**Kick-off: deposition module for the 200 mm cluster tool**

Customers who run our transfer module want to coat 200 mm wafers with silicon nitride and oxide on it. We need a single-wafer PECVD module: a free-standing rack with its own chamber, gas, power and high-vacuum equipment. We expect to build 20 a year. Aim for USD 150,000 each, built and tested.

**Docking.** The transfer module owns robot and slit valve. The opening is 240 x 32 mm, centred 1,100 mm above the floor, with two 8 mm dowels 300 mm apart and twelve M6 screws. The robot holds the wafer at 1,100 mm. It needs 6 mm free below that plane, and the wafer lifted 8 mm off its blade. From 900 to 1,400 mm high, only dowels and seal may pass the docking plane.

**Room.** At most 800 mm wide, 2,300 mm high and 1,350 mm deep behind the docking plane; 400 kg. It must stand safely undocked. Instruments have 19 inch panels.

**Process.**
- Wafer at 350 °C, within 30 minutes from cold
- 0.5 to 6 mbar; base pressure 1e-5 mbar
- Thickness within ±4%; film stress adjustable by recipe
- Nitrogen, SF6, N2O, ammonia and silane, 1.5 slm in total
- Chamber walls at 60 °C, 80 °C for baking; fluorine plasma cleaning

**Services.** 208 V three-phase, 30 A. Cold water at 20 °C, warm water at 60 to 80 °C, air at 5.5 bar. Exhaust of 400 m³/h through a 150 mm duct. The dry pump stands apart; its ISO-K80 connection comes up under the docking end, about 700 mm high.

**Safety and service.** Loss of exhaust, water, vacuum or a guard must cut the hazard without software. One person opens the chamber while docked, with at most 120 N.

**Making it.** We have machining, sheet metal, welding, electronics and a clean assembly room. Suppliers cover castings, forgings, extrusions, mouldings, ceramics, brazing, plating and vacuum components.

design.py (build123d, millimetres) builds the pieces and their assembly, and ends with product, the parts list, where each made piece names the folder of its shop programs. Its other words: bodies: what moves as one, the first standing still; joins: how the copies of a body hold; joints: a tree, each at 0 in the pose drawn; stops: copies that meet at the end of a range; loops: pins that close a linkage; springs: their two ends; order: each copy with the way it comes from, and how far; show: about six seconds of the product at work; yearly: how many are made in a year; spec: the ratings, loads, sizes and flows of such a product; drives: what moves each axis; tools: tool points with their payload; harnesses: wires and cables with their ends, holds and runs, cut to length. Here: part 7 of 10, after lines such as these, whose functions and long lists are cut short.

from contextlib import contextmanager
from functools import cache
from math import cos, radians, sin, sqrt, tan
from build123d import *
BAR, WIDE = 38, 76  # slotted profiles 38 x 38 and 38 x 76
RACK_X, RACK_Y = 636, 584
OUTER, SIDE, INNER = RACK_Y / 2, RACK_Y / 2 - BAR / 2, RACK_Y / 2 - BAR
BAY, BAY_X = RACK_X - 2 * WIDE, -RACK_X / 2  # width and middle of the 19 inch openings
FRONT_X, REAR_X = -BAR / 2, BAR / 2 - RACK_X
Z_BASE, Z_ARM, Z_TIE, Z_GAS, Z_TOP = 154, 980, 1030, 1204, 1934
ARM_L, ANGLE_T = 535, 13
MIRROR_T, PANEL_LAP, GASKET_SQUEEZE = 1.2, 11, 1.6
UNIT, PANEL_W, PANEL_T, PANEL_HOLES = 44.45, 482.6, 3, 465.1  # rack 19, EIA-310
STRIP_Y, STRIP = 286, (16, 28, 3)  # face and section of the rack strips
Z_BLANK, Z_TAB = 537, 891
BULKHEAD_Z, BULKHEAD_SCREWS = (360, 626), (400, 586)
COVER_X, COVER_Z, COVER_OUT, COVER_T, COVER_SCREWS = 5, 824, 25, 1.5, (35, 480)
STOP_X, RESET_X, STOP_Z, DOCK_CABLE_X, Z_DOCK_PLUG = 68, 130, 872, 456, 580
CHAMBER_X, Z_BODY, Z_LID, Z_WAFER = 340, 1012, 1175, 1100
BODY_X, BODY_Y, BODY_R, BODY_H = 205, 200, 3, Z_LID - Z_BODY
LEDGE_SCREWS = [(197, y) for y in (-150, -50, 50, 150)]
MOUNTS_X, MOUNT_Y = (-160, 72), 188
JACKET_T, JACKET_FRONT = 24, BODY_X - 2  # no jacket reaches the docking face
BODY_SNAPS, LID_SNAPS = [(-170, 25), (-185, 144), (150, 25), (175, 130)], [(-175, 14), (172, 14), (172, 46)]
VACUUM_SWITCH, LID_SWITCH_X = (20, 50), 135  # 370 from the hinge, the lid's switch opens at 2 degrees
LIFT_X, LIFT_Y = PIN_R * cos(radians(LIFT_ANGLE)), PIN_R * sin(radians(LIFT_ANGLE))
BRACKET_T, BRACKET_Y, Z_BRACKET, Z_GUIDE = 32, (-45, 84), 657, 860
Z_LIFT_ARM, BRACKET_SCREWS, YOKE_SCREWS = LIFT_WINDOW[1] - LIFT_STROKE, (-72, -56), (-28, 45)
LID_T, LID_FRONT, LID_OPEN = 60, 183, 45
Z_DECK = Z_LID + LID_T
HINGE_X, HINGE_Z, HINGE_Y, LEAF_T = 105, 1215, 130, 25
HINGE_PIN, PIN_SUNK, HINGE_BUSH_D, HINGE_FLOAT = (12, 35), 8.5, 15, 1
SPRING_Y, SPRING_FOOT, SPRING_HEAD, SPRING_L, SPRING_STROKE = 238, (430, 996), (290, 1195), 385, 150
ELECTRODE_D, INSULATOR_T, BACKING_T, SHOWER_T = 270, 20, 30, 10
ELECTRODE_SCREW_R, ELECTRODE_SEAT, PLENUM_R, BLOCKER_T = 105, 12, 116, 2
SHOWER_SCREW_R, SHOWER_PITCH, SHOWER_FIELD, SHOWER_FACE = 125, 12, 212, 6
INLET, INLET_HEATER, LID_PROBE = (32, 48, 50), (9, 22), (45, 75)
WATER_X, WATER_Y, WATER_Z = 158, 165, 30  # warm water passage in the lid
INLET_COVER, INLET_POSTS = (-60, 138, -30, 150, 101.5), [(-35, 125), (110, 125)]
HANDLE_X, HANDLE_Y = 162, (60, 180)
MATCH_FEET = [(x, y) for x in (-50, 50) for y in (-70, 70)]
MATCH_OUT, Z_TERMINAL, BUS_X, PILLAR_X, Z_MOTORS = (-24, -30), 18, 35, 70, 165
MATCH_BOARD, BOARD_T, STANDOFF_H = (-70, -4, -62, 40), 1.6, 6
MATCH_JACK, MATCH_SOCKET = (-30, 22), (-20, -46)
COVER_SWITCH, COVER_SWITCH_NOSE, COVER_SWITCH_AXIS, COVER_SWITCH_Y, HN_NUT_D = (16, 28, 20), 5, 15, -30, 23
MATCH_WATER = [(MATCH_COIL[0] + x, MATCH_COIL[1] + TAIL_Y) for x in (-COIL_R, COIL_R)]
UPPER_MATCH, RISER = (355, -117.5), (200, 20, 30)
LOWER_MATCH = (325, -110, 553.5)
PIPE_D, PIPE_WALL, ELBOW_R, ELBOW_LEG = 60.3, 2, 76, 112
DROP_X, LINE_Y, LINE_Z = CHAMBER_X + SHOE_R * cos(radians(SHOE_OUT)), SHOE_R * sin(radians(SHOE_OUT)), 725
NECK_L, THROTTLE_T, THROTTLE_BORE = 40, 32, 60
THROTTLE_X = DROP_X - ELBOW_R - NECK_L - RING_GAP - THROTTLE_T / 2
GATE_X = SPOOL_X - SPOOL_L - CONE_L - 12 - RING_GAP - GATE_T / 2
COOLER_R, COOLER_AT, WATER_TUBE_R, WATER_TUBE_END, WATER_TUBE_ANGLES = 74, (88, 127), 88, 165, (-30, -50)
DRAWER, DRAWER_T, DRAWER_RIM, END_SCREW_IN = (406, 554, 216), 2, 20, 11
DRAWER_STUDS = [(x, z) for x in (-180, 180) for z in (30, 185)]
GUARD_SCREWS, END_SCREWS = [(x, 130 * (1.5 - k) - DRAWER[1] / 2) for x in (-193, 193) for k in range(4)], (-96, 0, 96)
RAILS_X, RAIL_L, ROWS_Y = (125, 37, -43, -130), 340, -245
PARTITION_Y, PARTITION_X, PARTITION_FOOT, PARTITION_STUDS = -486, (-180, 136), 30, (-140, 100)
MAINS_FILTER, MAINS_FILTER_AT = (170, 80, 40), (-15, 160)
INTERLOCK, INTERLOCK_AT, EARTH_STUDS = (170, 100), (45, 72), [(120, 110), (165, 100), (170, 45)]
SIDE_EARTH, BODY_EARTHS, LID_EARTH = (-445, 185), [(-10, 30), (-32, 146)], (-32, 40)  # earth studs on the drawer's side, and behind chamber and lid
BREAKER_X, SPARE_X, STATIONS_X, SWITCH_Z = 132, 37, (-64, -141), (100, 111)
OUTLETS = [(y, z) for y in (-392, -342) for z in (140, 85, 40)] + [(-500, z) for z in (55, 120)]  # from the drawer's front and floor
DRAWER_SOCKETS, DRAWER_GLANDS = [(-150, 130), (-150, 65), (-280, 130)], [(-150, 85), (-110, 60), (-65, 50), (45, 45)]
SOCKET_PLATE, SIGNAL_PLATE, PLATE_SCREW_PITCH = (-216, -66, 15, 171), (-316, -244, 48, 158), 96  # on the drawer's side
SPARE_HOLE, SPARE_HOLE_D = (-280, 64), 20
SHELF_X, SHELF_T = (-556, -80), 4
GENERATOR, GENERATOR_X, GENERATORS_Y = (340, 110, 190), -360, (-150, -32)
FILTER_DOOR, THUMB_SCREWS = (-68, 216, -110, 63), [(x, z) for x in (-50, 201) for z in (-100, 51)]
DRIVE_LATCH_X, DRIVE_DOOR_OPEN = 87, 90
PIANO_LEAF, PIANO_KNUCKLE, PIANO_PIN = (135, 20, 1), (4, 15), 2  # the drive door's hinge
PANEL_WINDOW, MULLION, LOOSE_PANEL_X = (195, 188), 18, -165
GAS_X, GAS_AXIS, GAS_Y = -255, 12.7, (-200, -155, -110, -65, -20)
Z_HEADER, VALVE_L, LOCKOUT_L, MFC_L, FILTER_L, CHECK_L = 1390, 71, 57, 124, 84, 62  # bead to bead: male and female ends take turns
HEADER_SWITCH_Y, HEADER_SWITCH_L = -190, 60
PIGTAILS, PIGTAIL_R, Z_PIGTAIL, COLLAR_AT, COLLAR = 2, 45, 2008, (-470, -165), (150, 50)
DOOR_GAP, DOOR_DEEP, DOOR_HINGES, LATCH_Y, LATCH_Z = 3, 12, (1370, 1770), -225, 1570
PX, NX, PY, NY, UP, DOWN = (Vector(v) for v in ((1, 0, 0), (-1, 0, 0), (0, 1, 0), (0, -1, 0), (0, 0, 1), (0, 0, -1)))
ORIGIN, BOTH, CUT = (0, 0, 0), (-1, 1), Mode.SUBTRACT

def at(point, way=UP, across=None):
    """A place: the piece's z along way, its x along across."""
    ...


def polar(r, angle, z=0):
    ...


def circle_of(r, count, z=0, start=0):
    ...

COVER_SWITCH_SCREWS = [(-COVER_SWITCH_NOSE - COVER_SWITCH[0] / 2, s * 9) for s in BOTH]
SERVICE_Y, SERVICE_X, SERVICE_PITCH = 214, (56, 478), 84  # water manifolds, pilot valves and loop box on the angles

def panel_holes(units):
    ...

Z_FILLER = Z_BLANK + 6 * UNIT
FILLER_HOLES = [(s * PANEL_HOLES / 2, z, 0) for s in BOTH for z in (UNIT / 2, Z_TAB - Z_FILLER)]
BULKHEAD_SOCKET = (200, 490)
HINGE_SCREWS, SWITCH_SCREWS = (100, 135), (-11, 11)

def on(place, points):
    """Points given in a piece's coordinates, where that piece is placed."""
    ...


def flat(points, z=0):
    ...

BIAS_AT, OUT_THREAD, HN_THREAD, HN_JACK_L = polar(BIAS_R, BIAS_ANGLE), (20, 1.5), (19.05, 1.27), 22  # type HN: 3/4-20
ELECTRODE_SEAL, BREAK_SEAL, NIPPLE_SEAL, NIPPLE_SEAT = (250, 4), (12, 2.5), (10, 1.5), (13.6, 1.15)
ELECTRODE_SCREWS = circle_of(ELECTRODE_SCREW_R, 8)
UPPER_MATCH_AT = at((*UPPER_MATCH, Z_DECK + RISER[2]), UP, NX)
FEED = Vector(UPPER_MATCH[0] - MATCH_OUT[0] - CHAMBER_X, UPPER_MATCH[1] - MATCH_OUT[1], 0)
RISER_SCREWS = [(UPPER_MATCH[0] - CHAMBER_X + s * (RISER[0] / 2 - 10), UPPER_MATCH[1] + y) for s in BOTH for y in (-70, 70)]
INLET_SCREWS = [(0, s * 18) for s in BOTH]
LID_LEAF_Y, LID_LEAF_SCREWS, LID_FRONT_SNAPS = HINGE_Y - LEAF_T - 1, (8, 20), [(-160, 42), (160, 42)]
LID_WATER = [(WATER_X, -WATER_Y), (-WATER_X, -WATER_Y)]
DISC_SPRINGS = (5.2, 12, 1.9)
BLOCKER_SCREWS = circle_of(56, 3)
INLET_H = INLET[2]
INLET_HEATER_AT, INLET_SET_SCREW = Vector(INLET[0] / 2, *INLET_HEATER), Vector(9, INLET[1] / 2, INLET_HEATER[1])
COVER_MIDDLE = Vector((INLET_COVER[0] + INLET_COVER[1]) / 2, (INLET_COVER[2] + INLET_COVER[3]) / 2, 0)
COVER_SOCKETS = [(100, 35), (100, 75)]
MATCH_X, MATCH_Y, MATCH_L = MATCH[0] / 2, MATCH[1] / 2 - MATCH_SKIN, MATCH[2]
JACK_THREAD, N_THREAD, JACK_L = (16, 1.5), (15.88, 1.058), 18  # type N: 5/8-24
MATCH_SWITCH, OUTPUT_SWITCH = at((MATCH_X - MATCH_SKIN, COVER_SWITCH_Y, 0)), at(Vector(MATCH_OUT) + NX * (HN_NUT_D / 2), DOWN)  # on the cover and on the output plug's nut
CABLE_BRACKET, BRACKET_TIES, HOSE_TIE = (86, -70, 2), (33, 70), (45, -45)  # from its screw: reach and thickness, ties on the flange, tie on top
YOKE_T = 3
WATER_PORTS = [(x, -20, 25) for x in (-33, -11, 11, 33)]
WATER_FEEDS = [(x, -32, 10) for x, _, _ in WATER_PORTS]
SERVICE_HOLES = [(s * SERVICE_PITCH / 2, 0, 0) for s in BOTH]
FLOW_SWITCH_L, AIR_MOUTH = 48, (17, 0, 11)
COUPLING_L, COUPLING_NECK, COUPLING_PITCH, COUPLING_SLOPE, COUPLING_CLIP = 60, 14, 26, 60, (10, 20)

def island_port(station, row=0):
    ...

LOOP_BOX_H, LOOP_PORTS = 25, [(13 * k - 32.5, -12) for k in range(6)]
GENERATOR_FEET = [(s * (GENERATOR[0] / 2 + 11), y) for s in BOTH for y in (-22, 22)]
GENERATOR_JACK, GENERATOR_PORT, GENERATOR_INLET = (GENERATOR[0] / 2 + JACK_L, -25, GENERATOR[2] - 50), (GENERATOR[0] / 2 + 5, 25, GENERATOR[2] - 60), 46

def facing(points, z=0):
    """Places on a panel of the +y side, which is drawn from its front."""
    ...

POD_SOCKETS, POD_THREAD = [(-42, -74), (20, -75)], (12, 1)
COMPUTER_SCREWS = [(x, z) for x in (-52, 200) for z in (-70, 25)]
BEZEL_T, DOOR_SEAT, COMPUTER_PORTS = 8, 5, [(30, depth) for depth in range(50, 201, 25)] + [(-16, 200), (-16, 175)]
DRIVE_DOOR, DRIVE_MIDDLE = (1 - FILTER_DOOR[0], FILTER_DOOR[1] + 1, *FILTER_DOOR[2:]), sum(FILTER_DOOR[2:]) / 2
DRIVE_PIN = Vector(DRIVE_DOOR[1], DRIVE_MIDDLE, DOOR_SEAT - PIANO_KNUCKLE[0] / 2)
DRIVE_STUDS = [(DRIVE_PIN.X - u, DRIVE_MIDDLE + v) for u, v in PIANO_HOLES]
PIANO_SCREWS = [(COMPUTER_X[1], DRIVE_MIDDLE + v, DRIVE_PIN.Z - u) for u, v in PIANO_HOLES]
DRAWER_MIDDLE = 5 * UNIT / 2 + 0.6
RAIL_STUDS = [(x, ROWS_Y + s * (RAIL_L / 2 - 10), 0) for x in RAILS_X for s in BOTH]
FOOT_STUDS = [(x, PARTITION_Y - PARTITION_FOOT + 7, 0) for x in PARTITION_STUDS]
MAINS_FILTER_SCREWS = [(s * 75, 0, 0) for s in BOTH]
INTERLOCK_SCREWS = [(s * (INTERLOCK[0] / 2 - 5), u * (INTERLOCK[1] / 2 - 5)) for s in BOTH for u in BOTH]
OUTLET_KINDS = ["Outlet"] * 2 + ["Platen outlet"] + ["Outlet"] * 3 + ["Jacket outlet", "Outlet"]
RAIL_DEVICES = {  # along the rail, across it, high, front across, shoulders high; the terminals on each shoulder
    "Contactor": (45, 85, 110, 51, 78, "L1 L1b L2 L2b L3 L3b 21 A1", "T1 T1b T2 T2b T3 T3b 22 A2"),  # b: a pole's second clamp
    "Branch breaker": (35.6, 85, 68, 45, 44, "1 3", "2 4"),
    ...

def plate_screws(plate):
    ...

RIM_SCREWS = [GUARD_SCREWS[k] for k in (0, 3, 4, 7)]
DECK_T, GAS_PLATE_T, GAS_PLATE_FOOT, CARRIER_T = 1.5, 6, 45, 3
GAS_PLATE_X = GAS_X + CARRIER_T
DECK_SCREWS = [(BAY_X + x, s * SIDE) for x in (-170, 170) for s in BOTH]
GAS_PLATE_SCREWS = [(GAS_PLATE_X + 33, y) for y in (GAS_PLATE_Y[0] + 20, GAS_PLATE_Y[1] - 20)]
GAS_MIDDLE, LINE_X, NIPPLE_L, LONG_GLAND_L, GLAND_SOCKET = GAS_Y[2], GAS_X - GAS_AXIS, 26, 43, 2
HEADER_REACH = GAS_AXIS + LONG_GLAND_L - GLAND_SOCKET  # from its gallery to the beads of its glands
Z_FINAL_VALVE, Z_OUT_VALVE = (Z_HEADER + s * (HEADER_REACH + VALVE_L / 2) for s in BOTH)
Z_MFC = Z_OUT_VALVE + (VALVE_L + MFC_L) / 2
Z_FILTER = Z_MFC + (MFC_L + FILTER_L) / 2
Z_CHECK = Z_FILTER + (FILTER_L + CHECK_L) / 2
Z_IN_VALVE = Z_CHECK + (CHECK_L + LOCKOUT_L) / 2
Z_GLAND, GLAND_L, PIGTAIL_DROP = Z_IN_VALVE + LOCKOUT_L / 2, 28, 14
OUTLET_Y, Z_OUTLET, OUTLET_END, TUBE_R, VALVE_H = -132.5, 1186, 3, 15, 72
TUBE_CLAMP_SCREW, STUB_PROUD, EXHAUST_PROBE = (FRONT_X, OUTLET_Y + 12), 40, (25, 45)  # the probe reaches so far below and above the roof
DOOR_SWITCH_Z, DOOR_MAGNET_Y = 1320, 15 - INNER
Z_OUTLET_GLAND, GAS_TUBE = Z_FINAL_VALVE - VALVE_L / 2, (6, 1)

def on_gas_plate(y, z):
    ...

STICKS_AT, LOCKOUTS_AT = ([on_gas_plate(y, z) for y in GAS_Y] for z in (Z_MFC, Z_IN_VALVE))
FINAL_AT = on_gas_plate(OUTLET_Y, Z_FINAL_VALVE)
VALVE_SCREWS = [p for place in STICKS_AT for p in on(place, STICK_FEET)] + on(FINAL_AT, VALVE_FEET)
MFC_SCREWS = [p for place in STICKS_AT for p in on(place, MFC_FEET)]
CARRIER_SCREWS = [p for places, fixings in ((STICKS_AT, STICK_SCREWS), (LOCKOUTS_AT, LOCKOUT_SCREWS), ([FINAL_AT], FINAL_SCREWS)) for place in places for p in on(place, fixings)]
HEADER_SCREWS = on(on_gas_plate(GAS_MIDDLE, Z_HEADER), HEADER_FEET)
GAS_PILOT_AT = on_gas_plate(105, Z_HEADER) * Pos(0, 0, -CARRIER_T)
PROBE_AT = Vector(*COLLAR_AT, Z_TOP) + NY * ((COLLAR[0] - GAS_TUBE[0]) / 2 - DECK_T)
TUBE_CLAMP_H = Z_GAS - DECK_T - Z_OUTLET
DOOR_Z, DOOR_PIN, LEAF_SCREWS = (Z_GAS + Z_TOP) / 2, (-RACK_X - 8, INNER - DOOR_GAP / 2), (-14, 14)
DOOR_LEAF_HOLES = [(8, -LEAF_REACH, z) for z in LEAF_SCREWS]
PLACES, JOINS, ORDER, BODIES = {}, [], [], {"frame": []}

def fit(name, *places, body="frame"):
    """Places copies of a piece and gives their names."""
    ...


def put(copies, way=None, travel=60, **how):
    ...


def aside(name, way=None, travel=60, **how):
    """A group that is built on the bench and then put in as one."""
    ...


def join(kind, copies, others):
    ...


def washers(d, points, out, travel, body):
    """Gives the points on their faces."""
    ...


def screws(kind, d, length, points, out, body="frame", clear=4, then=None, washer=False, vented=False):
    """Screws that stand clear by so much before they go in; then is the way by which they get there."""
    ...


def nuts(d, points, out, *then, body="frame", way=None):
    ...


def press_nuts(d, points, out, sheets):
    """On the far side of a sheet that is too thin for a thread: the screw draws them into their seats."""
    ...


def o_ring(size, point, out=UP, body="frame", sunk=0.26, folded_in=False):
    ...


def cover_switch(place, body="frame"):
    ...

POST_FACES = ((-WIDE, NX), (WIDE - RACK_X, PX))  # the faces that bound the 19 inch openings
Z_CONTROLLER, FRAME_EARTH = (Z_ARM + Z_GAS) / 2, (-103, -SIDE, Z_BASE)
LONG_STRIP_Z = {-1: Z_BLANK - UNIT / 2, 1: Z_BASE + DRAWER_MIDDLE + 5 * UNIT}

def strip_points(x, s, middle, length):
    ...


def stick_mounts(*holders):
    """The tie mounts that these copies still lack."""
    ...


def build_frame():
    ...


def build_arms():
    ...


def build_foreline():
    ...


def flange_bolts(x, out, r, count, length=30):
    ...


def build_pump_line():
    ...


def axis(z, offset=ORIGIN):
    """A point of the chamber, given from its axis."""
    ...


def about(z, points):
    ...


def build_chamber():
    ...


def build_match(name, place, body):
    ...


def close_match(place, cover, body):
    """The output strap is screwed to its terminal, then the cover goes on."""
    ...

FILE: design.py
def build_lid():
    def add_to_lid(name, *places, way=UP, travel=60):
        return put(fit(name, *places, body="lid"), way, travel)

    def fix(kind, d, length, points, out=UP, **how):
        screws(kind, d, length, points, out, "lid", **how)

    z_backing = Z_LID - INSULATOR_T - BACKING_T
    add_to_lid("Lid", at(axis(Z_LID)))
    add_to_lid("Port plug", *[at(axis(Z_LID, (s * WATER_X, -BODY_Y, WATER_Z)), NY) for s in BOTH], way=NY)
    add_to_lid("Port plug", at(axis(Z_LID, (-BODY_X, WATER_Y, WATER_Z)), NX), way=NX)
    o_ring(ELECTRODE_SEAL, axis(Z_LID), DOWN, "lid")
    add_to_lid("Electrode insulator", at(axis(Z_LID)), way=DOWN)
    with aside("upper electrode", DOWN):
        add_to_lid("Backing plate", at(axis(z_backing)))
        o_ring(ELECTRODE_SEAL, axis(z_backing + BACKING_T), UP, "lid")
        o_ring(BREAK_SEAL, axis(z_backing + BACKING_T), UP, "lid")
        add_to_lid("Blocker plate", at(axis(z_backing + 8)), way=DOWN)
        fix("Button", 4, 10, about(z_backing + 8, BLOCKER_SCREWS), DOWN, vented=True)
        add_to_lid("Showerhead", at(axis(z_backing - SHOWER_T)), way=DOWN)
        fix("Cap", 5, 16, about(z_backing - SHOWER_T + 5.5, circle_of(SHOWER_SCREW_R, 8)), DOWN, vented=True)
    add_to_lid("Insulating cup", *map(at, about(Z_LID + ELECTRODE_SEAT, ELECTRODE_SCREWS)), travel=80)
    seats = washers(6, about(Z_LID + ELECTRODE_SEAT + 3, ELECTRODE_SCREWS), UP, LID_T, "lid")
    add_to_lid("Disc springs", *map(at, seats))
    fix("Cap", 5, 50, [p + UP * DISC_SPRINGS[2] for p in seats])
    add_to_lid("Lid plug", *map(at, about(Z_DECK, ELECTRODE_SCREWS)))
    add_to_lid("Gas break", at(axis(Z_LID - INSULATOR_T)), travel=90)
    add_to_lid("RF feed rod", at(axis(Z_LID - INSULATOR_T, FEED)), travel=100)
    add_to_lid("Feed sleeve", at(axis(Z_LID - INSULATOR_T, FEED)), travel=140)
    add_to_lid("Feed shield", at(axis(Z_DECK, FEED)))
    with aside("upper match", UP):
        build_match("upper", UPPER_MATCH_AT, "lid")
        add_to_lid("Match riser", *[at((UPPER_MATCH[0], UPPER_MATCH[1] + s * MATCH_FEET[-1][1], Z_DECK)) for s in BOTH], way=DOWN)
        fix("Cap", 5, 16, on(UPPER_MATCH_AT, flat(MATCH_FEET, -11)), DOWN)
        add_to_lid("Hose elbow", *[at(p, UP, polar(1, a)) for p, a in zip(on(UPPER_MATCH_AT, flat(MATCH_WATER, MATCH_L)), (218, 200))])
        add_to_lid("RF elbow plug", at(on(UPPER_MATCH_AT, flat([MATCH_JACK], MATCH_L + JACK_L))[0], UP, polar(1, 195)))
    close_match(UPPER_MATCH_AT, "Match cover", "lid")
    with aside("gas inlet", UP):
        add_to_lid("Inlet block", at(axis(Z_DECK)))
        add_to_lid("Inlet heater", at(axis(Z_DECK, INLET_HEATER_AT), PX), way=PX)
        fix("Set", 4, 10, [axis(Z_DECK, INLET_SET_SCREW + NY * 2)], PY)
        o_ring(BREAK_SEAL, axis(Z_DECK), DOWN, "lid")
        o_ring(NIPPLE_SEAL, axis(Z_DECK + INLET_H), UP, "lid")
        add_to_lid("Gas nipple", at(axis(Z_DECK + INLET_H)))
        add_to_lid("Female gland", at(axis(Z_DECK + INLET_H + NIPPLE_L)))
    fix("Cap", 5, 40, about(Z_DECK + INLET_H - 20, flat(INLET_SCREWS)))
    add_to_lid("Lid probe", at(axis(Z_DECK, LID_PROBE)))
    add_to_lid("Cable bracket", at(axis(Z_DECK + RISER[2], RISER_SCREWS[0])))
    fix("Cap", 5, 40, about(Z_DECK + RISER[2], flat(RISER_SCREWS[:1], CABLE_BRACKET[2]) + flat(RISER_SCREWS[1:])))
    front, rear = about(Z_DECK, flat(LID_WATER))
    add_to_lid("Hose fitting", at(front))
    add_to_lid("Long hose elbow", at(rear, UP, polar(1, 315)))
    add_to_lid("Cover post", *map(at, about(Z_DECK, flat(INLET_POSTS))))
    top = Z_DECK + INLET_COVER[4]
    with aside("inlet cover", UP, 130):
        add_to_lid("Inlet cover", at(axis(top, COVER_MIDDLE), DOWN))
        add_to_lid("Control socket", *map(at, about(top, flat(COVER_SOCKETS))))
        add_to_lid("Socket nut", *[at(p, DOWN) for p in about(top - 1.5, flat(COVER_SOCKETS))], way=DOWN)
    fix("Button", 5, 10, about(top, flat(INLET_POSTS)))
    add_to_lid("Lid handle", at(axis(Z_DECK, (HANDLE_X, sum(HANDLE_Y) / 2, 0))))
    fix("Cap", 5, 20, about(Z_DECK + 10, [(HANDLE_X, y, 0) for y in HANDLE_Y]))
    eyes = [at((HINGE_X, s * LID_LEAF_Y, HINGE_Z), NY) for s in BOTH]
    add_to_lid("Lid leaf", *eyes, way=NX)
    put(fit("Hinge bush", *eyes), PY, 30)
    fix("Cap", 6, 25, about(Z_LID, [(-BODY_X - 15, s * LID_LEAF_Y, z) for s in BOTH for z in LID_LEAF_SCREWS]), NX)  # finally tightened under vacuum
    add_to_lid("Interlock magnet", at(axis(Z_LID + 9, (LID_SWITCH_X, BODY_Y, 0)), PY), way=PY)
    fix("Button", 4, 20, about(Z_LID + 9, [(LID_SWITCH_X + u, BODY_Y + 10, 0) for u in SWITCH_SCREWS]), PY)


LID_SPRINGS = ("Gas spring", "Locking gas spring")
SPRING_WAY = Vector(SPRING_FOOT[0] - SPRING_HEAD[0], 0, SPRING_FOOT[1] - SPRING_HEAD[1]).normalized()
LOWER_MATCH_AT = at(LOWER_MATCH, PY, PX)
CLIP_SEAT = axis(Z_BODY, (BODY_SNAPS[1][0], 3 - BODY_Y - JACKET_T, BODY_SNAPS[1][1]))  # this screw of the near jacket holds the couplings' clip too
CLIP_AT = at(CLIP_SEAT + NY * 3, NY) * Rot(0, 0, 90 - COUPLING_SLOPE)


def build_reactor():
    for s in BOTH:
        put(fit("Chamber bar", at(axis((Z_ARM + Z_BODY) / 2, (0, s * MOUNT_Y, 0)), UP * s)), UP)
    with aside("chamber", PX, 700):
        build_chamber()
    for seat in about(Z_ARM - ANGLE_T, [(x, s * MOUNT_Y, 0) for x in MOUNTS_X for s in BOTH]):
        screws("Cap", 8, 60, [seat], DOWN, then=PY * (15 * seat.Y / MOUNT_Y))
    flange_bolts(DROP_X - ELBOW_R - NECK_L, PX, 55, 4)
    put(fit("Ledge jacket", at(axis(Z_LID))), UP, 30)
    screws("Button", 5, 10, about(Z_LID + 4, flat(LEDGE_SCREWS)), UP)
    with aside("lid", UP, 120):
        build_lid()
    for s, name, spring in zip(BOTH, ("Near", "Far"), LID_SPRINGS):
        out, side, seat = PY * s, name.lower(), s * (BODY_Y + JACKET_T - 3)
        put(fit("Hinge pin", at((HINGE_X, s * (HINGE_Y - LEAF_T / 2 + PIN_SUNK), HINGE_Z), -out)), -out, 53)
        put(fit("Spring stud", at((SPRING_HEAD[0], s * BODY_Y, SPRING_HEAD[1]), out), body="lid"), out, 25)
        for part, z, studs, body in (("body", Z_BODY, BODY_SNAPS, "frame"), ("lid", Z_LID, LID_SNAPS, "lid")):
            put(fit(f"{name} {part} jacket", at(axis(z, (0, s * BODY_Y, 0)), NY), body=body), out, 50)
            screws("Button", 5, 30, [p for p in about(z, [(u, seat, v) for u, v in studs]) if p != CLIP_SEAT], out, body)
        head, foot = (Vector(x, s * SPRING_Y, z) for x, z in (SPRING_HEAD, SPRING_FOOT))
        put(fit(f"{spring} tube", at(head, NY, SPRING_WAY), body=f"{side} spring tube") + fit(f"{spring} rod", at(foot, NY, -SPRING_WAY), body=f"{side} spring rod"), out, 30)
        put(fit("Spring pin", at(head - out * 6, out), body="lid") + fit("Spring pin", at(foot - out * 6, out)), out, 30)
    for p, wire, moves in zip(BODY_EARTHS, (DOWN, NY), ((NX * 60, NY * 400), (NX * 25, UP * 400))):
        put(fit("Earth stud", at(axis(Z_BODY, (-BODY_X, *p)), NX, wire)), path=[list(move) for move in moves])
    put(fit("Earth stud", at(axis(Z_LID, (-BODY_X, *LID_EARTH)), NX, NY), body="lid"), NX, 15)
    clip = put(fit("Coupling clip", CLIP_AT), NY, 20)
    screws("Cap", 5, 50, on(CLIP_AT, [UP * (COUPLING_CLIP[1] - 8)]), NY)
    join("snap", put(fit("Water coupling", *[CLIP_AT * at((s * COUPLING_PITCH / 2, 0, COUPLING_CLIP[1] / 2), PY) for s in BOTH]), NY, 20), clip)
    put(fit("Front lid jacket", at(axis(Z_LID, (LID_FRONT, 0, 0)), PX), body="lid"), PX)
    screws("Button", 5, 30, about(Z_LID, [(JACKET_FRONT - 3, y, z) for y, z in LID_FRONT_SNAPS]), PX, "lid")
    put(fit("Match yoke", at(axis(Z_BRACKET))), DOWN, 30)
    screws("Button", 6, 12, about(Z_BRACKET - YOKE_T, [(LIFT_X, y, 0) for y in YOKE_SCREWS]), DOWN)
    with aside("lower match", DOWN):
        build_match("lower", LOWER_MATCH_AT, "frame")
        put(fit("RF output jack", LOWER_MATCH_AT * at((*MATCH_OUT, 0), DOWN)), NY, 30)
        put(fit("Hose fitting", *[LOWER_MATCH_AT * Pos(p) for p in flat(MATCH_WATER, MATCH_L)]), PY, 20)  # against a spanner on the risers' flats
        close_match(LOWER_MATCH_AT, "Lower match cover", "frame")
        cover_switch(LOWER_MATCH_AT * OUTPUT_SWITCH)
        put(fit("HN elbow plug", LOWER_MATCH_AT * at((*MATCH_OUT, -HN_JACK_L), DOWN, NY)), NY, 20)
        put(fit("RF plug", LOWER_MATCH_AT * Pos(*MATCH_JACK, MATCH_L + JACK_L)), PY, 20)
    for z, out in ((-YOKE_T, NY), (MATCH_L + YOKE_T, PY)):
        screws("Button", 5, 8, on(LOWER_MATCH_AT, [(x, y, z) for x, y in MATCH_FEET if y < 0]), out)


WATER_AT = [at((SERVICE_X[0], -SERVICE_Y, Z_ARM), UP, NX), at((SERVICE_X[1], SERVICE_Y, Z_ARM - ANGLE_T), DOWN, NX)]
PILOT_AT, LOOP_BOX_AT = at((SERVICE_X[1], -SERVICE_Y, Z_ARM - ANGLE_T), DOWN), at((SERVICE_X[0], SERVICE_Y, Z_ARM))


def build_services():
    near, far = WATER_AT
    for name, place, way in (("Water manifold", near, UP), ("Water manifold", far, PX), ("Pilot valves", PILOT_AT, DOWN), ("Loop box", LOOP_BOX_AT, UP)):
        out = Plane(place).z_dir
        with aside(f"{name.lower()} {len(PLACES.get(name, [])) + 1}", way, 140 if place is far else 30):
            put(fit(name, place))
            if name == "Water manifold":
                ports = on(place, WATER_PORTS)
                put(fit("Hose fitting", *[at(p, out) for p in (ports[:2] if place is far else ports[2:])]), out, 15)
                if place is far:
                    for switch, port in zip(("Flow switch", "Warm flow switch"), ports[2:]):
                        put(fit(switch, at(port, out, polar(1, 135))), out, 15)
                put(fit("Hose elbow", *[place * at(p, NY, DOWN * out.Z) for p in WATER_FEEDS]), -Plane(place).y_dir, 15)
        for seat in on(place * Pos(0, 0, 25), SERVICE_HOLES):
            screws("Cap", 5, 35, [seat], out, clear=30)
        if place is near:
            put(fit("Hose elbow", *[at(p, out, polar(1, -75)) for p in on(place, WATER_PORTS[:2])]), out, 15)


RAIL_ROWS = (["Contactor"] * 3, ["Branch breaker"] * 4 + ["Heater breaker"] * 2 + ["Branch breaker"], ["Cord terminals"] * 3 + ["Earth block"] + ["Terminal block"] * 3, ["Heater relay"] * 2 + ["Safety relay", "Power supply"])
DRAWER_AT = at((BAY_X, STRIP_Y, Z_BASE))
PARTITION_AT = DRAWER_AT * at((0, PARTITION_Y, 0), NY)
LOOMS = {"Mains": (160, (-130, -5, 78, 140), (-65, 35)), "Control": (192, (-175, -75, -25, 95, 165), (-50, 35))}  # height, x of the branches, x of the ties
LOOM_PITCH, LOOM_MOUNTS, RAIL_NUTS = 45, {}, []


def build_partition():
    with aside("drawer partition", UP, DRAWER[2] + 10):
        wall = put(fit("Drawer partition", PARTITION_AT))
        press_nuts(3, on(PARTITION_AT * Pos(INTERLOCK_AT), flat(INTERLOCK_SCREWS, DRAWER_T)), NY, wall)
        put(fit("Mains filter", PARTITION_AT * Pos(*MAINS_FILTER_AT, DRAWER_T)), NY, 20)
        screws("Button", 4, 8, on(PARTITION_AT * Pos(MAINS_FILTER_AT), MAINS_FILTER_SCREWS), PY)
        face = PARTITION_AT * at((*INTERLOCK_AT, 0), DOWN, NX)
        put(fit("Board standoff", *[face * Pos(p) for p in INTERLOCK_SCREWS]), PY, 15)
        put(fit("Interlock board", face * Pos(0, 0, STANDOFF_H)), PY, 15)
        screws("Button", 3, 5, on(face, flat(INTERLOCK_SCREWS, STANDOFF_H + BOARD_T)), PY)
        for name, (z, _, ties) in LOOMS.items():
            LOOM_MOUNTS[name] = join("glue", put(fit("Tie mount", *[PARTITION_AT * at((x, z, 0), DOWN, PY) for x in ties]), PY, 15), wall)
    nuts(4, on(DRAWER_AT * Pos(0, 0, 2 * DRAWER_T), FOOT_STUDS), UP)

def build_drawer():
    _, deep, high = DRAWER
    chassis = put(fit("Drawer chassis", DRAWER_AT))
    stick_mounts(*chassis)
    side, fixings = DRAWER_AT * at((DRAWER[0] / 2, 0, 0), PX), plate_screws(SOCKET_PLATE) + plate_screws(SIGNAL_PLATE)
    press_nuts(3, on(side, flat(fixings, -DRAWER_T)), NX, chassis)
    press_nuts(4, on(DRAWER_AT, flat(GUARD_SCREWS, high - DRAWER_T)), DOWN, chassis)
    for name, place, out in (("Drawer front", DRAWER_AT * at(ORIGIN, NY), PY), ("Drawer back", DRAWER_AT * at((0, -deep, 0), PY, NX), NY)):
        with aside(name.lower(), out):
            wall = join("weld", put(fit(name, place)), chassis)  # TIG, stitched
            press_nuts(4, on(place, [(u, high - DRAWER_T, END_SCREW_IN) for u in END_SCREWS]), DOWN, wall)
    join("press", put(fit("Clinch stud", *map(at, on(DRAWER_AT, RAIL_STUDS + FOOT_STUDS))), DOWN, 20), chassis)
    join("snap", put([fit(name, DRAWER_AT * at((DRAWER[0] / 2, y, z), PX))[0] for name, (y, z) in zip(OUTLET_KINDS, OUTLETS)], PX, 30), chassis)
    socket_plate, signal_plate = put(fit("Socket plate", side) + fit("Signal plate", side), PX, 20)
    screws("Button", 3, 6, on(side, flat(fixings, DRAWER_T)), PX)
    join("snap", put(fit("Multipole socket", *[side * Pos(p) for p in flat(DRAWER_SOCKETS, DRAWER_T)]), PX, 30), [socket_plate, socket_plate, signal_plate])
    join("snap", put(fit("Hole plug", side * Pos(*SPARE_HOLE, DRAWER_T)), PX, 20), [signal_plate])
    *cords, mains = [DRAWER_AT * at((x, -deep, z), NY) for x, z in DRAWER_GLANDS]
    put(fit("Cable gland", *cords) + fit("Mains gland", mains), NY, 20)
    put(fit("Gland nut", *[DRAWER_AT * at((x, DRAWER_T - deep, z), PY) for x, z in DRAWER_GLANDS]), PY, 15)
    for (x, z), out, wire in zip(EARTH_STUDS, (PY, PY, NY), (NX, UP, NX)):
        middle = on(DRAWER_AT, [(x, DRAWER_T / 2 - deep, z)])[0]
        put(fit("Earth stud", at(middle + out * (DRAWER_T / 2), out, wire)), path=[list(out * 30), list(UP * high)])
        nuts(6, [middle - out * (DRAWER_T / 2)], -out)
    put(fit("Earth stud", side * at((*SIDE_EARTH, 0), UP, PY)), PX, 20)
    nuts(6, on(side, [(*SIDE_EARTH, -DRAWER_T)]), NX)
    build_partition()
    with aside("drawer panel", PY, 80):
        panel = put(fit("Drawer panel", DRAWER_AT * at((0, 0, DRAWER_MIDDLE), PY, NX)))
        join("press", put(fit("Hidden stud", *[DRAWER_AT * at((x, 0, z), NY) for x, z in DRAWER_STUDS]), NY, 20), panel)
        for name, x in (("Main breaker", BREAKER_X), ("Spare cover", SPARE_X)):
            join("snap", put(fit(name, DRAWER_AT * at((x, PANEL_T, SWITCH_Z[0]), PY, NX)), PY, 70), panel)
        for x in STATIONS_X:
            place = DRAWER_AT * at((x, PANEL_T, SWITCH_Z[1]), PY, NX)
            join("snap", put(fit("Pump station", place) + fit("Start key", place) + fit("Stop key", place), PY)[:1], panel)
    for s in BOTH:
        nuts(4, on(DRAWER_AT, [(x, -DRAWER_T, z) for x, z in DRAWER_STUDS if x * s > 0]), NY, NX * (30 * s), UP * high)
    for k, (x, row) in enumerate(zip(RAILS_X, RAIL_ROWS)):
        with aside(f"rail {k + 1}", UP, high + 10):
            din_rail = put(fit("DIN rail", DRAWER_AT * at((x, ROWS_Y, DRAWER_T), UP, PY)))
            row = ["End stop", *row, "End stop"]
            y = ROWS_Y - sum(RAIL_DEVICES[name][0] for name in row) / 2
            for name in row:
                wide = RAIL_DEVICES[name][0]
                device = put(fit(name, DRAWER_AT * at((x, y + wide / 2, DRAWER_T + 7.5), UP, PY)), PY, RAIL_L)
                if name == "End stop":
                    join("clamp", device, din_rail)
                y += wide
    RAIL_NUTS.extend(nuts(4, on(DRAWER_AT * Pos(0, 0, DRAWER_T + 1), RAIL_STUDS), UP))


CONTROLLER_AT = at((BAY_X, STRIP_Y, Z_CONTROLLER), PY, NX)
DRIVE_PIN_AT, DRIVE_LATCH_AT = on(CONTROLLER_AT, [DRIVE_PIN, (DRIVE_LATCH_X, DRIVE_MIDDLE, BEZEL_T)])


def build_controller():
    front, seat, latch = CONTROLLER_AT, CONTROLLER_AT * Pos(0, 0, DOOR_SEAT), at(DRIVE_LATCH_AT, PY)
    put(fit("Controller panel", front))
    with aside("drive door", PY, 30):
        door, studs = put(fit("Drive door", seat, body="drive door")), on(seat, flat(DRIVE_STUDS))
        join("press", put(fit("Hidden stud", *[at(p, NY) for p in studs], body="drive door"), NY, 10), door)
        put(fit("Door piano leaf", at(DRIVE_PIN_AT), body="drive door") + fit("Fixed piano leaf", at(DRIVE_PIN_AT, DOWN, NY)), NY, 20)
        nuts(4, [p + NY * PIANO_LEAF[2] for p in studs], NY, body="drive door")
        put(fit("Drive latch housing", latch, body="drive door") + fit("Drive latch insert", latch, body="drive latch"), PY, 20)
        put(fit("Drive latch nut", latch, body="drive door"), NY, 20)
    put(fit("Drive latch cam", latch, body="drive latch"), NY, 20)
    put(fit("Computer", front) + fit("Computer socket", *[seat * Pos(p) for p in POD_SOCKETS]), NY, 40)
    screws("Button", 4, 10, on(seat, facing(COMPUTER_SCREWS, -2.5)), PY)
    screws("Button", 4, 6, on(front * Pos(PIANO_LEAF[2], 0, 0), PIANO_SCREWS), NX)
    put(fit("Air filter", front), PY, 20)
    put(fit("Filter door", seat), PY, 20)
    put(fit("Thumb screw", *[front * Pos(p) for p in facing(THUMB_SCREWS, BEZEL_T)]), PY, 20)


def panel_screws(place, holes, out):
    screws("Button", 5, 8, on(place * Pos(0, 0, PANEL_T), holes), out)


def build_bays():
    put(fit("Bulkhead", at((0, 0, BULKHEAD_Z[0]))), PX)
    for s in BOTH:
        screws("Button", 6, 12, [(FRONT_X, s * (INNER - 2), z) for z in BULKHEAD_SCREWS], NY * s, then=NX * 150)
    join("snap", put(fit("Multipole socket", at((0, *BULKHEAD_SOCKET), PX, UP)), PX, 30), ["Bulkhead-1"])
    for name, y in zip(("Bias generator", "HF generator"), GENERATORS_Y[::-1]):
        place = at((GENERATOR_X, y, Z_ARM + SHELF_T))
        put(fit(name, place), path=[[0, 0, 8], [0, -350, 0]])
        screws("Button", 5, 12, on(place, flat(GENERATOR_FEET, 4)), UP)
        put(fit("RF plug", place * at(GENERATOR_JACK, PX)), PX, 20)
    for x, out in POST_FACES:
        for s in BOTH:
            strips = (("Long rack strip", LONG_STRIP_Z[s], 15 * UNIT), ("Short rack strip", Z_CONTROLLER, 5 * UNIT), ("Filler tab", Z_TAB, 0))
            put([c for name, z, _ in strips for c in fit(name, at((x, s * STRIP_Y, z), out.cross(NY * s), out))], out, 20)
            screws("Button", 6, 12, [Vector(p) + out * STRIP[2] for _, z, length in strips for p in strip_points(x, s, z, length)], out, clear=18)
    with aside("power drawer", PY, RACK_Y + 40):
        build_drawer()
    panel_screws(DRAWER_AT * at((0, 0, DRAWER_MIDDLE), PY), panel_holes(5), PY)
    # "press": the plugs are held by their contacts and latches, and pull out by hand
    for plug, name in (("Heater plug", "Platen outlet"), ("Jacket plug", "Jacket outlet"), ("Pump plug", "Outlet")):
        join("press", put(fit(plug, PLACES[name][-1] * Pos(0, 0, 4)), PX, 20), [f"{name}-{len(PLACES[name])}"])
    join("press", put(fit("Multipole plug", *[place * Pos(0, 0, 6) for place in PLACES["Multipole socket"][1:]]), PX, 20), [f"Multipole socket-{k}" for k in (2, 3, 4)])
    put(fit("Earth stud", at(FRAME_EARTH, UP, polar(1, 185))), UP, 15)
    with aside("controller", PY, 250):
        build_controller()
    panel_screws(CONTROLLER_AT, panel_holes(5), PY)
    for name, z, holes in (("Upper blank", Z_CONTROLLER, panel_holes(5)), ("Lower blank", Z_BLANK + 3 * UNIT, panel_holes(6)), ("Filler panel", Z_FILLER, FILLER_HOLES)):
        place = at((BAY_X, -STRIP_Y, z), NY)
        put(fit(name, place), NY, 20)
        panel_screws(place, holes, NY)


def build_gas_box():
    with aside("gas panel", UP, Z_TOP - Z_GAS + 10):
        header = put(fit("Gas header", on_gas_plate(GAS_MIDDLE, Z_HEADER)))
        join("weld", put(fit("Port plug", at((LINE_X, GAS_MIDDLE + 125, Z_HEADER), PY)), PY, 20), header)  # TIG seal weld
        for ports, out in (([OUTLET_Y, HEADER_SWITCH_Y], DOWN), (GAS_Y, UP)):
            join("weld", put(fit("Long male gland", *[at(Vector(LINE_X, y, Z_HEADER) + out * HEADER_REACH, -out) for y in ports]), out, 20), header)
        for name, z in (("Gas valve", Z_OUT_VALVE), ("Flow controller", Z_MFC), ("Gas filter", Z_FILTER), ("Check valve", Z_CHECK), ("Lockout valve", Z_IN_VALVE)):
            put(fit(name, *[on_gas_plate(y, z) for y in GAS_Y]), UP, 20)
        put(fit("Header switch", at((LINE_X, HEADER_SWITCH_Y, Z_HEADER - HEADER_REACH), DOWN)), DOWN, 20)
        put(fit("Gas valve", FINAL_AT), DOWN, 20)
        put(fit("Stick carrier", *STICKS_AT) + fit("Valve carrier", FINAL_AT), PX, 20)
        screws("Button", 5, 8, [p + PX * CARRIER_T for p in VALVE_SCREWS], PX)
        screws("Button", 4, 8, [p + PX * CARRIER_T for p in MFC_SCREWS], PX)
        plate = put(fit("Gas plate", at((GAS_PLATE_X, GAS_MIDDLE, Z_GAS))), PX, 20)
        screws("Button", 5, 12, [p + PX * (CARRIER_T + GAS_PLATE_T) for p in HEADER_SCREWS], PX)
        screws("Cap", 4, 10, CARRIER_SCREWS, NX)
        for rows, z, toward in ((GAS_Y, Z_OUT_VALVE, DOWN), ([OUTLET_Y], Z_FINAL_VALVE, PY), (GAS_Y, Z_IN_VALVE, (PY + UP).normalized())):
            put(fit("Air elbow", *[at((GAS_X - VALVE_H, y, z), NX, toward) for y in rows]), NX, 10)
        put(fit("Gas pilot valves", GAS_PILOT_AT), NX, 20)
        screws("Cap", 5, 35, on(GAS_PILOT_AT * Pos(0, 0, 25), SERVICE_HOLES), NX)
        stick_mounts(*plate)
    screws("Button", 5, 8, flat(GAS_PLATE_SCREWS, Z_GAS - DECK_T), DOWN)
    put(fit("Interlock switch", at((REAR_X, -INNER, DOOR_SWITCH_Z), PY, UP)), PY, 20)
    screws("Button", 4, 20, [(REAR_X, 10 - INNER, DOOR_SWITCH_Z + u) for u in SWITCH_SCREWS], PY)
    latch = at((-RACK_X, LATCH_Y, LATCH_Z), NX, NY)
    with aside("gas door", NX):
        put(fit("Gas door", at((-RACK_X, 0, DOOR_Z), PX), body="door"))
        for z in DOOR_HINGES:
            put(fit("Frame leaf", at((*DOOR_PIN, z))) + fit("Door leaf", at((*DOOR_PIN, z)), body="door"), NX, 20)
            screws("Button", 5, 8, on(at((DOOR_PIN[0] + MIRROR_T, DOOR_PIN[1], z)), DOOR_LEAF_HOLES), PX, "door")
        put(fit("Latch housing", latch, body="door") + fit("Latch knob", latch, body="latch"), NX, 30)
        put(fit("Latch nut", latch, body="door"), PX, 25)
        put(fit("Interlock magnet", at((MIRROR_T - RACK_X, DOOR_MAGNET_Y, DOOR_SWITCH_Z), PX, UP), body="door"), PX, 20)
        screws("Button", 4, 20, [(-RACK_X, DOOR_MAGNET_Y, DOOR_SWITCH_Z + u) for u in SWITCH_SCREWS], NX, "door")
        nuts(4, [(MIRROR_T + 10 - RACK_X, DOOR_MAGNET_Y, DOOR_SWITCH_Z + u) for u in SWITCH_SCREWS], PX, body="door")
    screws("Button", 6, 16, [(DOOR_PIN[0] + 3.5, SIDE, z + u) for z in DOOR_HINGES for u in LEAF_SCREWS], NX)
    put(fit("Latch cam", latch, body="latch"), path=[[0, 50, 0], [80, 0, 0], [0, 0, Z_TOP - LATCH_Z + 20]])
    with aside("roof", UP):
        roof = put(fit("Roof", at((BAY_X, 0, Z_TOP))))
        collar = join("weld", put(fit("Exhaust collar", at((*COLLAR_AT, Z_TOP + DECK_T))), UP), roof)  # TIG
        join("weld", put(fit("Exhaust probe", at(PROBE_AT)), PY, 20), collar)
    screws("Button", 6, 12, flat(DECK_SCREWS, Z_TOP + DECK_T), UP)
    screws("Button", 5, 8, flat(GAS_PLATE_SCREWS, Z_TOP + DECK_T), UP)
    for k, y in enumerate(GAS_Y):
        with aside(f"gas supply {k + 1}", UP, 220):  # orbital welds
            tube = put(fit("Gas pigtail", at((LINE_X, y, Z_PIGTAIL))) if k < PIGTAILS else fit("Gas stub", at((LINE_X, y, Z_GLAND + GLAND_L))))
            join("snap", put(fit("Grommet", at((LINE_X, y, Z_TOP))), DOWN, Z_TOP - Z_GLAND), roof)
            join("weld", put(fit("Female gland", at((LINE_X, y, Z_GLAND))), DOWN, 20), tube)
            if k < PIGTAILS:
                end = at((LINE_X + 2 * PIGTAIL_R, y, Z_PIGTAIL - PIGTAIL_DROP - GLAND_L))
                join("weld", put(fit("Male gland", end), DOWN, 20), tube)
                put(fit("Gas cap", end), DOWN, 20)
            else:
                join("press", put(fit("Tube cap", at((LINE_X, y, Z_TOP + STUB_PROUD))), UP, 20), tube)
    with aside("gas outlet", DOWN, Z_OUTLET_GLAND - Z_GAS + 17):
        tube = put(fit("Gas outlet tube", at((LINE_X, OUTLET_Y, Z_OUTLET + TUBE_R), DOWN)))
        join("snap", put(fit("Grommet", at((LINE_X, OUTLET_Y, Z_GAS), DOWN)), UP, Z_OUTLET_GLAND - Z_GAS), ["Gas box floor-1"])
        join("weld", put(fit("Male gland", at((LINE_X, OUTLET_Y, Z_OUTLET_GLAND), DOWN)), UP, 20), tube)
    for out, across in ((UP, PX), (DOWN, NX)):
        join("clamp", tube, put(fit("Tube clamp half", at((FRONT_X, OUTLET_Y, Z_OUTLET), out, across)), PX))
    screws("Cap", 6, 45, flat([TUBE_CLAMP_SCREW], Z_OUTLET - TUBE_CLAMP_H), DOWN)


def build_covers():
    for s, name in zip(BOTH, ("Near", "Far")):
        out, face = PY * s, s * (OUTER + COVER_OUT)
        button = at((STOP_X, face, STOP_Z), out, UP)
        with aside(f"{name.lower()} cover", out, 90):
            put(fit(f"{name} side cover", at((0, face, Z_ARM), -out)))
            put(fit("Stop button body", button) + fit("Stop button head", button, body=f"{name.lower()} stop"), out, 30)
            put(fit("Stop button nut", button), -out, 20)
            put(fit("Stop button contacts", button), -out, 20)
            if s > 0:
                reset = at((RESET_X, face, STOP_Z), out, UP)
                put(fit("Reset button", reset), out, 40)
                put(fit("Reset button nut", reset), -out, 40)
        screws("Button", 6, 12, [(x, s * SIDE, Z_ARM + COVER_T) for x in COVER_SCREWS], UP)


TIE_MOUNTS = [  # on what, where, the face's way, the cables' way
    ("Near side cover-1", (215, -SIDE, Z_ARM + COVER_T), UP, NX), ("Wide cross rail-3", (0, 150, Z_TIE), PX, DOWN), ("Far angle-1", (DOCK_CABLE_X, INNER - ANGLE_T, 920), NY, DOWN),
    ("Front post-2", (-BAR, INNER, 700), NY, DOWN), ("Front post-1", (-BAR, -INNER, 760), PY, UP), ("Bulkhead-1", (0, -230, 420), PX, DOWN), ("Wide cross rail-3", (-BAR, -57, Z_TIE), NX, DOWN),
    ("Near side cover-1", (330, -300, Z_ARM + COVER_T), UP, NX), ("Near angle-1", (240, ANGLE_T - INNER, 945), PY, NX), ("Shelf-1", (-120, 160, Z_ARM), DOWN, PY),
    ("Wide cross rail-3", (0, 70, Z_TIE), PX, DOWN), ("Chamber body-1", (CHAMBER_X - BODY_X, -110, 1030), NX, PY), ("Bulkhead-1", (-2, -100, 560), NX, DOWN),
    ("Lift bracket-1", (CHAMBER_X + LIFT_X - BRACKET_T / 2, 10, 790), NX, NY), ("Bulkhead-1", (-2, -20, 560), NX, UP), ("Wide cross rail-3", (0, 0, Z_TIE), PX, UP),
    ("Far angle-1", (340, INNER - ANGLE_T, 921), NY, PX), ("Gas box floor-1", (-450, -10, Z_GAS), UP, NY), ("Lift bracket-1", (CHAMBER_X + LIFT_X + BRACKET_T / 2, 3, 805), PX, DOWN),
    ("Lid-1", (158, 65, Z_DECK), UP, NY), ("Shelf-1", (-110, -125, Z_ARM), DOWN, NY), ("Gas box floor-1", (-540, -215, Z_GAS), UP, NX),
    ("Near angle-1", (345, -196, Z_ARM - ANGLE_T), DOWN, NX), ("Shelf-1", (-200, 44, Z_ARM + SHELF_T), UP, NX), ("Gas box floor-1", (-90, 0, Z_GAS - DECK_T), DOWN, NX),
    ("Gas box floor-1", (-230, 0, Z_GAS - DECK_T), DOWN, NX), ("Lift bracket-1", (CHAMBER_X + LIFT_X + BRACKET_T / 2, -28, 702), PX, PY),
    ("Lift bracket-1", (CHAMBER_X + LIFT_X + BRACKET_T / 2, -5, 671), PX, DOWN), ("Throttle body-1", (THROTTLE_X, LINE_Y - 50, 780), NY, PX), ("Lid-1", (158, -65, Z_DECK), UP, NY),
    ("Gas box floor-1", (-465, -130, Z_GAS), UP, NY), ("Wide cross rail-3", (FRONT_X, -228, Z_TIE + BAR), UP, NX), ("Bulkhead-1", (-2, -180, 420), NX, UP),
    ("Wide cross rail-1", (-BAR, 110, Z_BASE), UP, PY), ("Front post-2", (-55, INNER, 330), NY, UP), ("Bulkhead-1", (-2, -60, 560), NX, UP),
    *[("Gate valve body-1", (GATE_X, LINE_Y - 83, z), NY, NX) for z in (726, 758, 790)], ("Far angle-1", (250, 191, Z_ARM - ANGLE_T), DOWN, PX),
    *[("Far side cover-1", (x, SIDE, Z_ARM + COVER_T), UP, NX) for x in (420, 120)], *[("Gas box floor-1", (x, 150, Z_GAS - DECK_T), DOWN, NX) for x in (-70, -230)],
    *[("Drawer chassis-1", (BAY_X + 186, y, Z_BASE + DRAWER_T), UP, PY) for y in (-155, 160)], *[("Side panel-1", (-500, MIRROR_T / 2 - SIDE, z), PY, UP) for z in (1450, 1750)],
    ("Gas plate-1", (GAS_PLATE_X, 35, 1730), NX, UP), *[("Far angle-1", (x, y, Z_ARM - ANGLE_T), DOWN, PX) for x, y in ((290, 205), (220, 219))],
    ("Gas plate-1", (GAS_PLATE_X, 60, 1240), NX, NY), ("Gas box floor-1", (-340, -90, Z_GAS), UP, NY), ("Match base-2", (LOWER_MATCH[0] - MATCH_X, -70, 615), NX, NY),
    ("Near side cover-1", (160, -300, Z_ARM + COVER_T), UP, NX),
]


MOUNTS = [fit("Tie mount", at(*place), body="lid" if holder == "Lid-1" else "frame")[0] for holder, *place in TIE_MOUNTS]
LAST_MOUNT = "Tie mount-8"
MOUNTS_WAIT_FOR = dict.fromkeys(("Near angle-1", "Far angle-1"), "Chamber body-1")  # they would be in the way of the foreline, the pump beam and the chamber's screws


def close_up():
    put(fit("Dock plug", at((DOCK_CABLE_X, INNER - ANGLE_T - 10, Z_DOCK_PLUG))), DOWN)
    middle = DRAWER_AT * Pos(0, -DRAWER[1] / 2, DRAWER[2])
    guard = put(fit("Touch guard", middle), path=[[0, 0, 12], [0, RACK_Y, 0]])
    screws("Button", 4, 8, on(DRAWER_AT, flat(RIM_SCREWS, DRAWER[2] + 2)), UP, clear=10)
    lying = middle * at((LOOSE_PANEL_X, 0, 2), UP, PY)
    join("rests", put(fit("Window panel", lying), path=[[0, 0, 10], [-LOOSE_PANEL_X, 0, 0], [0, RACK_Y, 0]]), guard)


for stage in (build_frame, build_arms, build_foreline, build_pump_line, build_gas_box, build_bays, build_reactor, build_services, build_covers, close_up):
    before = set().union(*BODIES.values())
    stage()
    stick_mounts(*(set().union(*BODIES.values()) - before))


# ======== Hoses and cables
# Supplies: 208 V three-phase, 30 A, by the "Mains cable" to the main breaker, and from there through the filter to the contactors.
# 24 V: the rail supply behind F7 feeds the safety chain alone, 1.7 A behind a fuse of 2.5; the computer's own field supply feeds the rest, 6.5 of its 10 A.
# Cold water (20 C, 3 bar), warm water (60 C, or 80 to bake, from a heat exchanger that stands apart) and air (5.5 bar) come in at the dock, to the far manifold's elbows and the pilot valves.
# Platen heater, 8.2 A: K3, F5, V1, outlet 3, "Heater cord", RF filter with its cut-out, "Platen leads". F5 and F6 trip at 30 mA to earth.
# Jackets, 2.4 A: K3, F6, V2, outlet 7, "Jacket cord", then from jacket to jacket by four links.
# Generators, 5.3 and 4.3 A: K2, F3 and F4, "Rack power"; set by "Generator controls", locked by "Generator reference". Computer, 2.2 A: K1, F1, "Rack power".
# Pump controller, 2.2 A: K1, F2, outlet 8, "Rack power"; set by "Module controls". It feeds the turbopump, 48 V 6.3 A, and its jacket, 0.5 A: "Turbopump cables".
# RF: HF generator, "Lid cables", upper match, feed rod, showerhead; bias generator, "Bias coax", lower match, "Bias lead", bias rod, platen.
# Match boards, 24 V 1 A and RS-485: "Lid cables" and "Module controls"; each drives its two steppers at 1 A.
# Inlet heater, 24 V 1.7 A, and lid probe: heater card, "Lid cables". Throttle stepper and the gate's end switches: pressure card, "Module controls"; gauges: "Gauge cables".
# Platen temperature, by "Thermocouple leads" to the filter's transmitter, and the lift's reed switches: "Chamber sensors". Flow controllers, 24 V 1 A and RS-485: "Gas bus".
# Water: two separate loops with no branch, each ending at a switch for flow and temperature. Warm, 4 l/min: electrode base, then lid. Cold, 2 l/min: turbopump, upper match, lower match.
# Lift cylinder: pilot valves, "Lift lines". Gate and angle valves: "Valve lines". Each gas valve has a pilot of its own: "Gas pilot" 1 to 6 and "Gas inlet pilots".
# Stop buttons: "Safety loop", in series into the safety relay, which drops all contactors, both pumps and all pilot valves until the reset button is pressed.
# Interlock board: water and lid let K3 in; these with vacuum and RF covers K2; these with door, exhaust, header pressure and a running pump feed the pilot coils of gas lines 2 to 5.
# RF covers: the loop box puts the switches of both match covers, the stem guard and both HN plugs in series. A match's two cores are spliced through in the hood of its control cable.
# Its switches and those coils are wired to the drawer's plugs, past the computer, which only reads the chain's end through an optocoupler.
# Gas lines: 1 nitrogen, 2 SF6, 3 N2O, 4 NH3, 5 SiH4. Line 1 and the final valve need only the safety relay, to purge and vent.
# A stick: lockout valve, check valve, filter, flow controller, valve. The header works at 130 mbar at most; at 500, a quarter of the supplies' pressure, its switch shuts lines 2 to 5.
# With its lockout valve shut, a stick is pumped out through the final valve and filled from line 1, up to its check valve, in turn. The gas box wants 400 m3/h of exhaust at its collar.
# Earth: the "Mains cable" ends on a stud of its own in the drawer; "Frame bond" and "Chamber bond" lead on from the drawer, "Lid bond" over the hinge.
# The pumps stand apart: their stations latch a relay each, whose contact leaves by the "Pump interface"; the dry pump's running contact, fed by its latch, comes back by it.


def end_at(copy, by, offset, way=UP, **more):
    """An end of a line, given in the coordinates of the copy that takes it."""
    name, number = copy.rsplit("-", 1)
    point, ahead = on(PLACES[name][int(number) - 1], [offset, Vector(offset) + way])
    return {"on": copy, "by": by, "at": list(point), "out": list(ahead - point), **more}


def plugged(plug, socket, offset, way=UP):
    return {**end_at(plug, "mould", offset, way), "on": socket, "drawn": plug}


def tied(number, bundle):
    _, point, out, along = TIE_MOUNTS[number - 1]
    return {"tie": f"Tie mount-{number}", "at": list(Vector(point) + out * (6.5 + bundle / 2)), "along": list(along)}


WATER_FITTINGS = ("base out", "base in", "lid out", "match out", "match in", "coil supply", "coil return", "warm supply", "cold supply")


def water_end(name):
    return end_at(f"Hose fitting-{WATER_FITTINGS.index(name) + 1}", "fitting", (0, 0, 24))


def coupling_end(number, side):
    return end_at(f"Water coupling-{number}", "fitting", (0, 0, side * COUPLING_L / 2), UP * side)


def return_end(switch):
    return end_at(f"{switch}-1", "fitting", (0, 0, FLOW_SWITCH_L))


def cover_switch_end(number):
    return end_at(f"Cover switch-{number}", "lead", (COVER_SWITCH_SCREWS[0][0], -COVER_SWITCH[1] / 2, COVER_SWITCH_AXIS), NY)


def loop_end(port):
    return end_at("Loop box-1", "M8 3", (*LOOP_PORTS[port], LOOP_BOX_H + 6), keyed="the feed is male; the switches go in any order")


def pilot_end(station, row=0, island="Pilot valves-1"):
    return end_at(island, "fitting", island_port(station, row), NY)


def air_end(number):
    return end_at(f"Air elbow-{number}", "fitting", AIR_MOUTH, PX)


def pump_water_end(number):
    return end_at(f"Pump water tube-{number}", "fitting", (0, WATER_TUBE_R, WATER_TUBE_END))
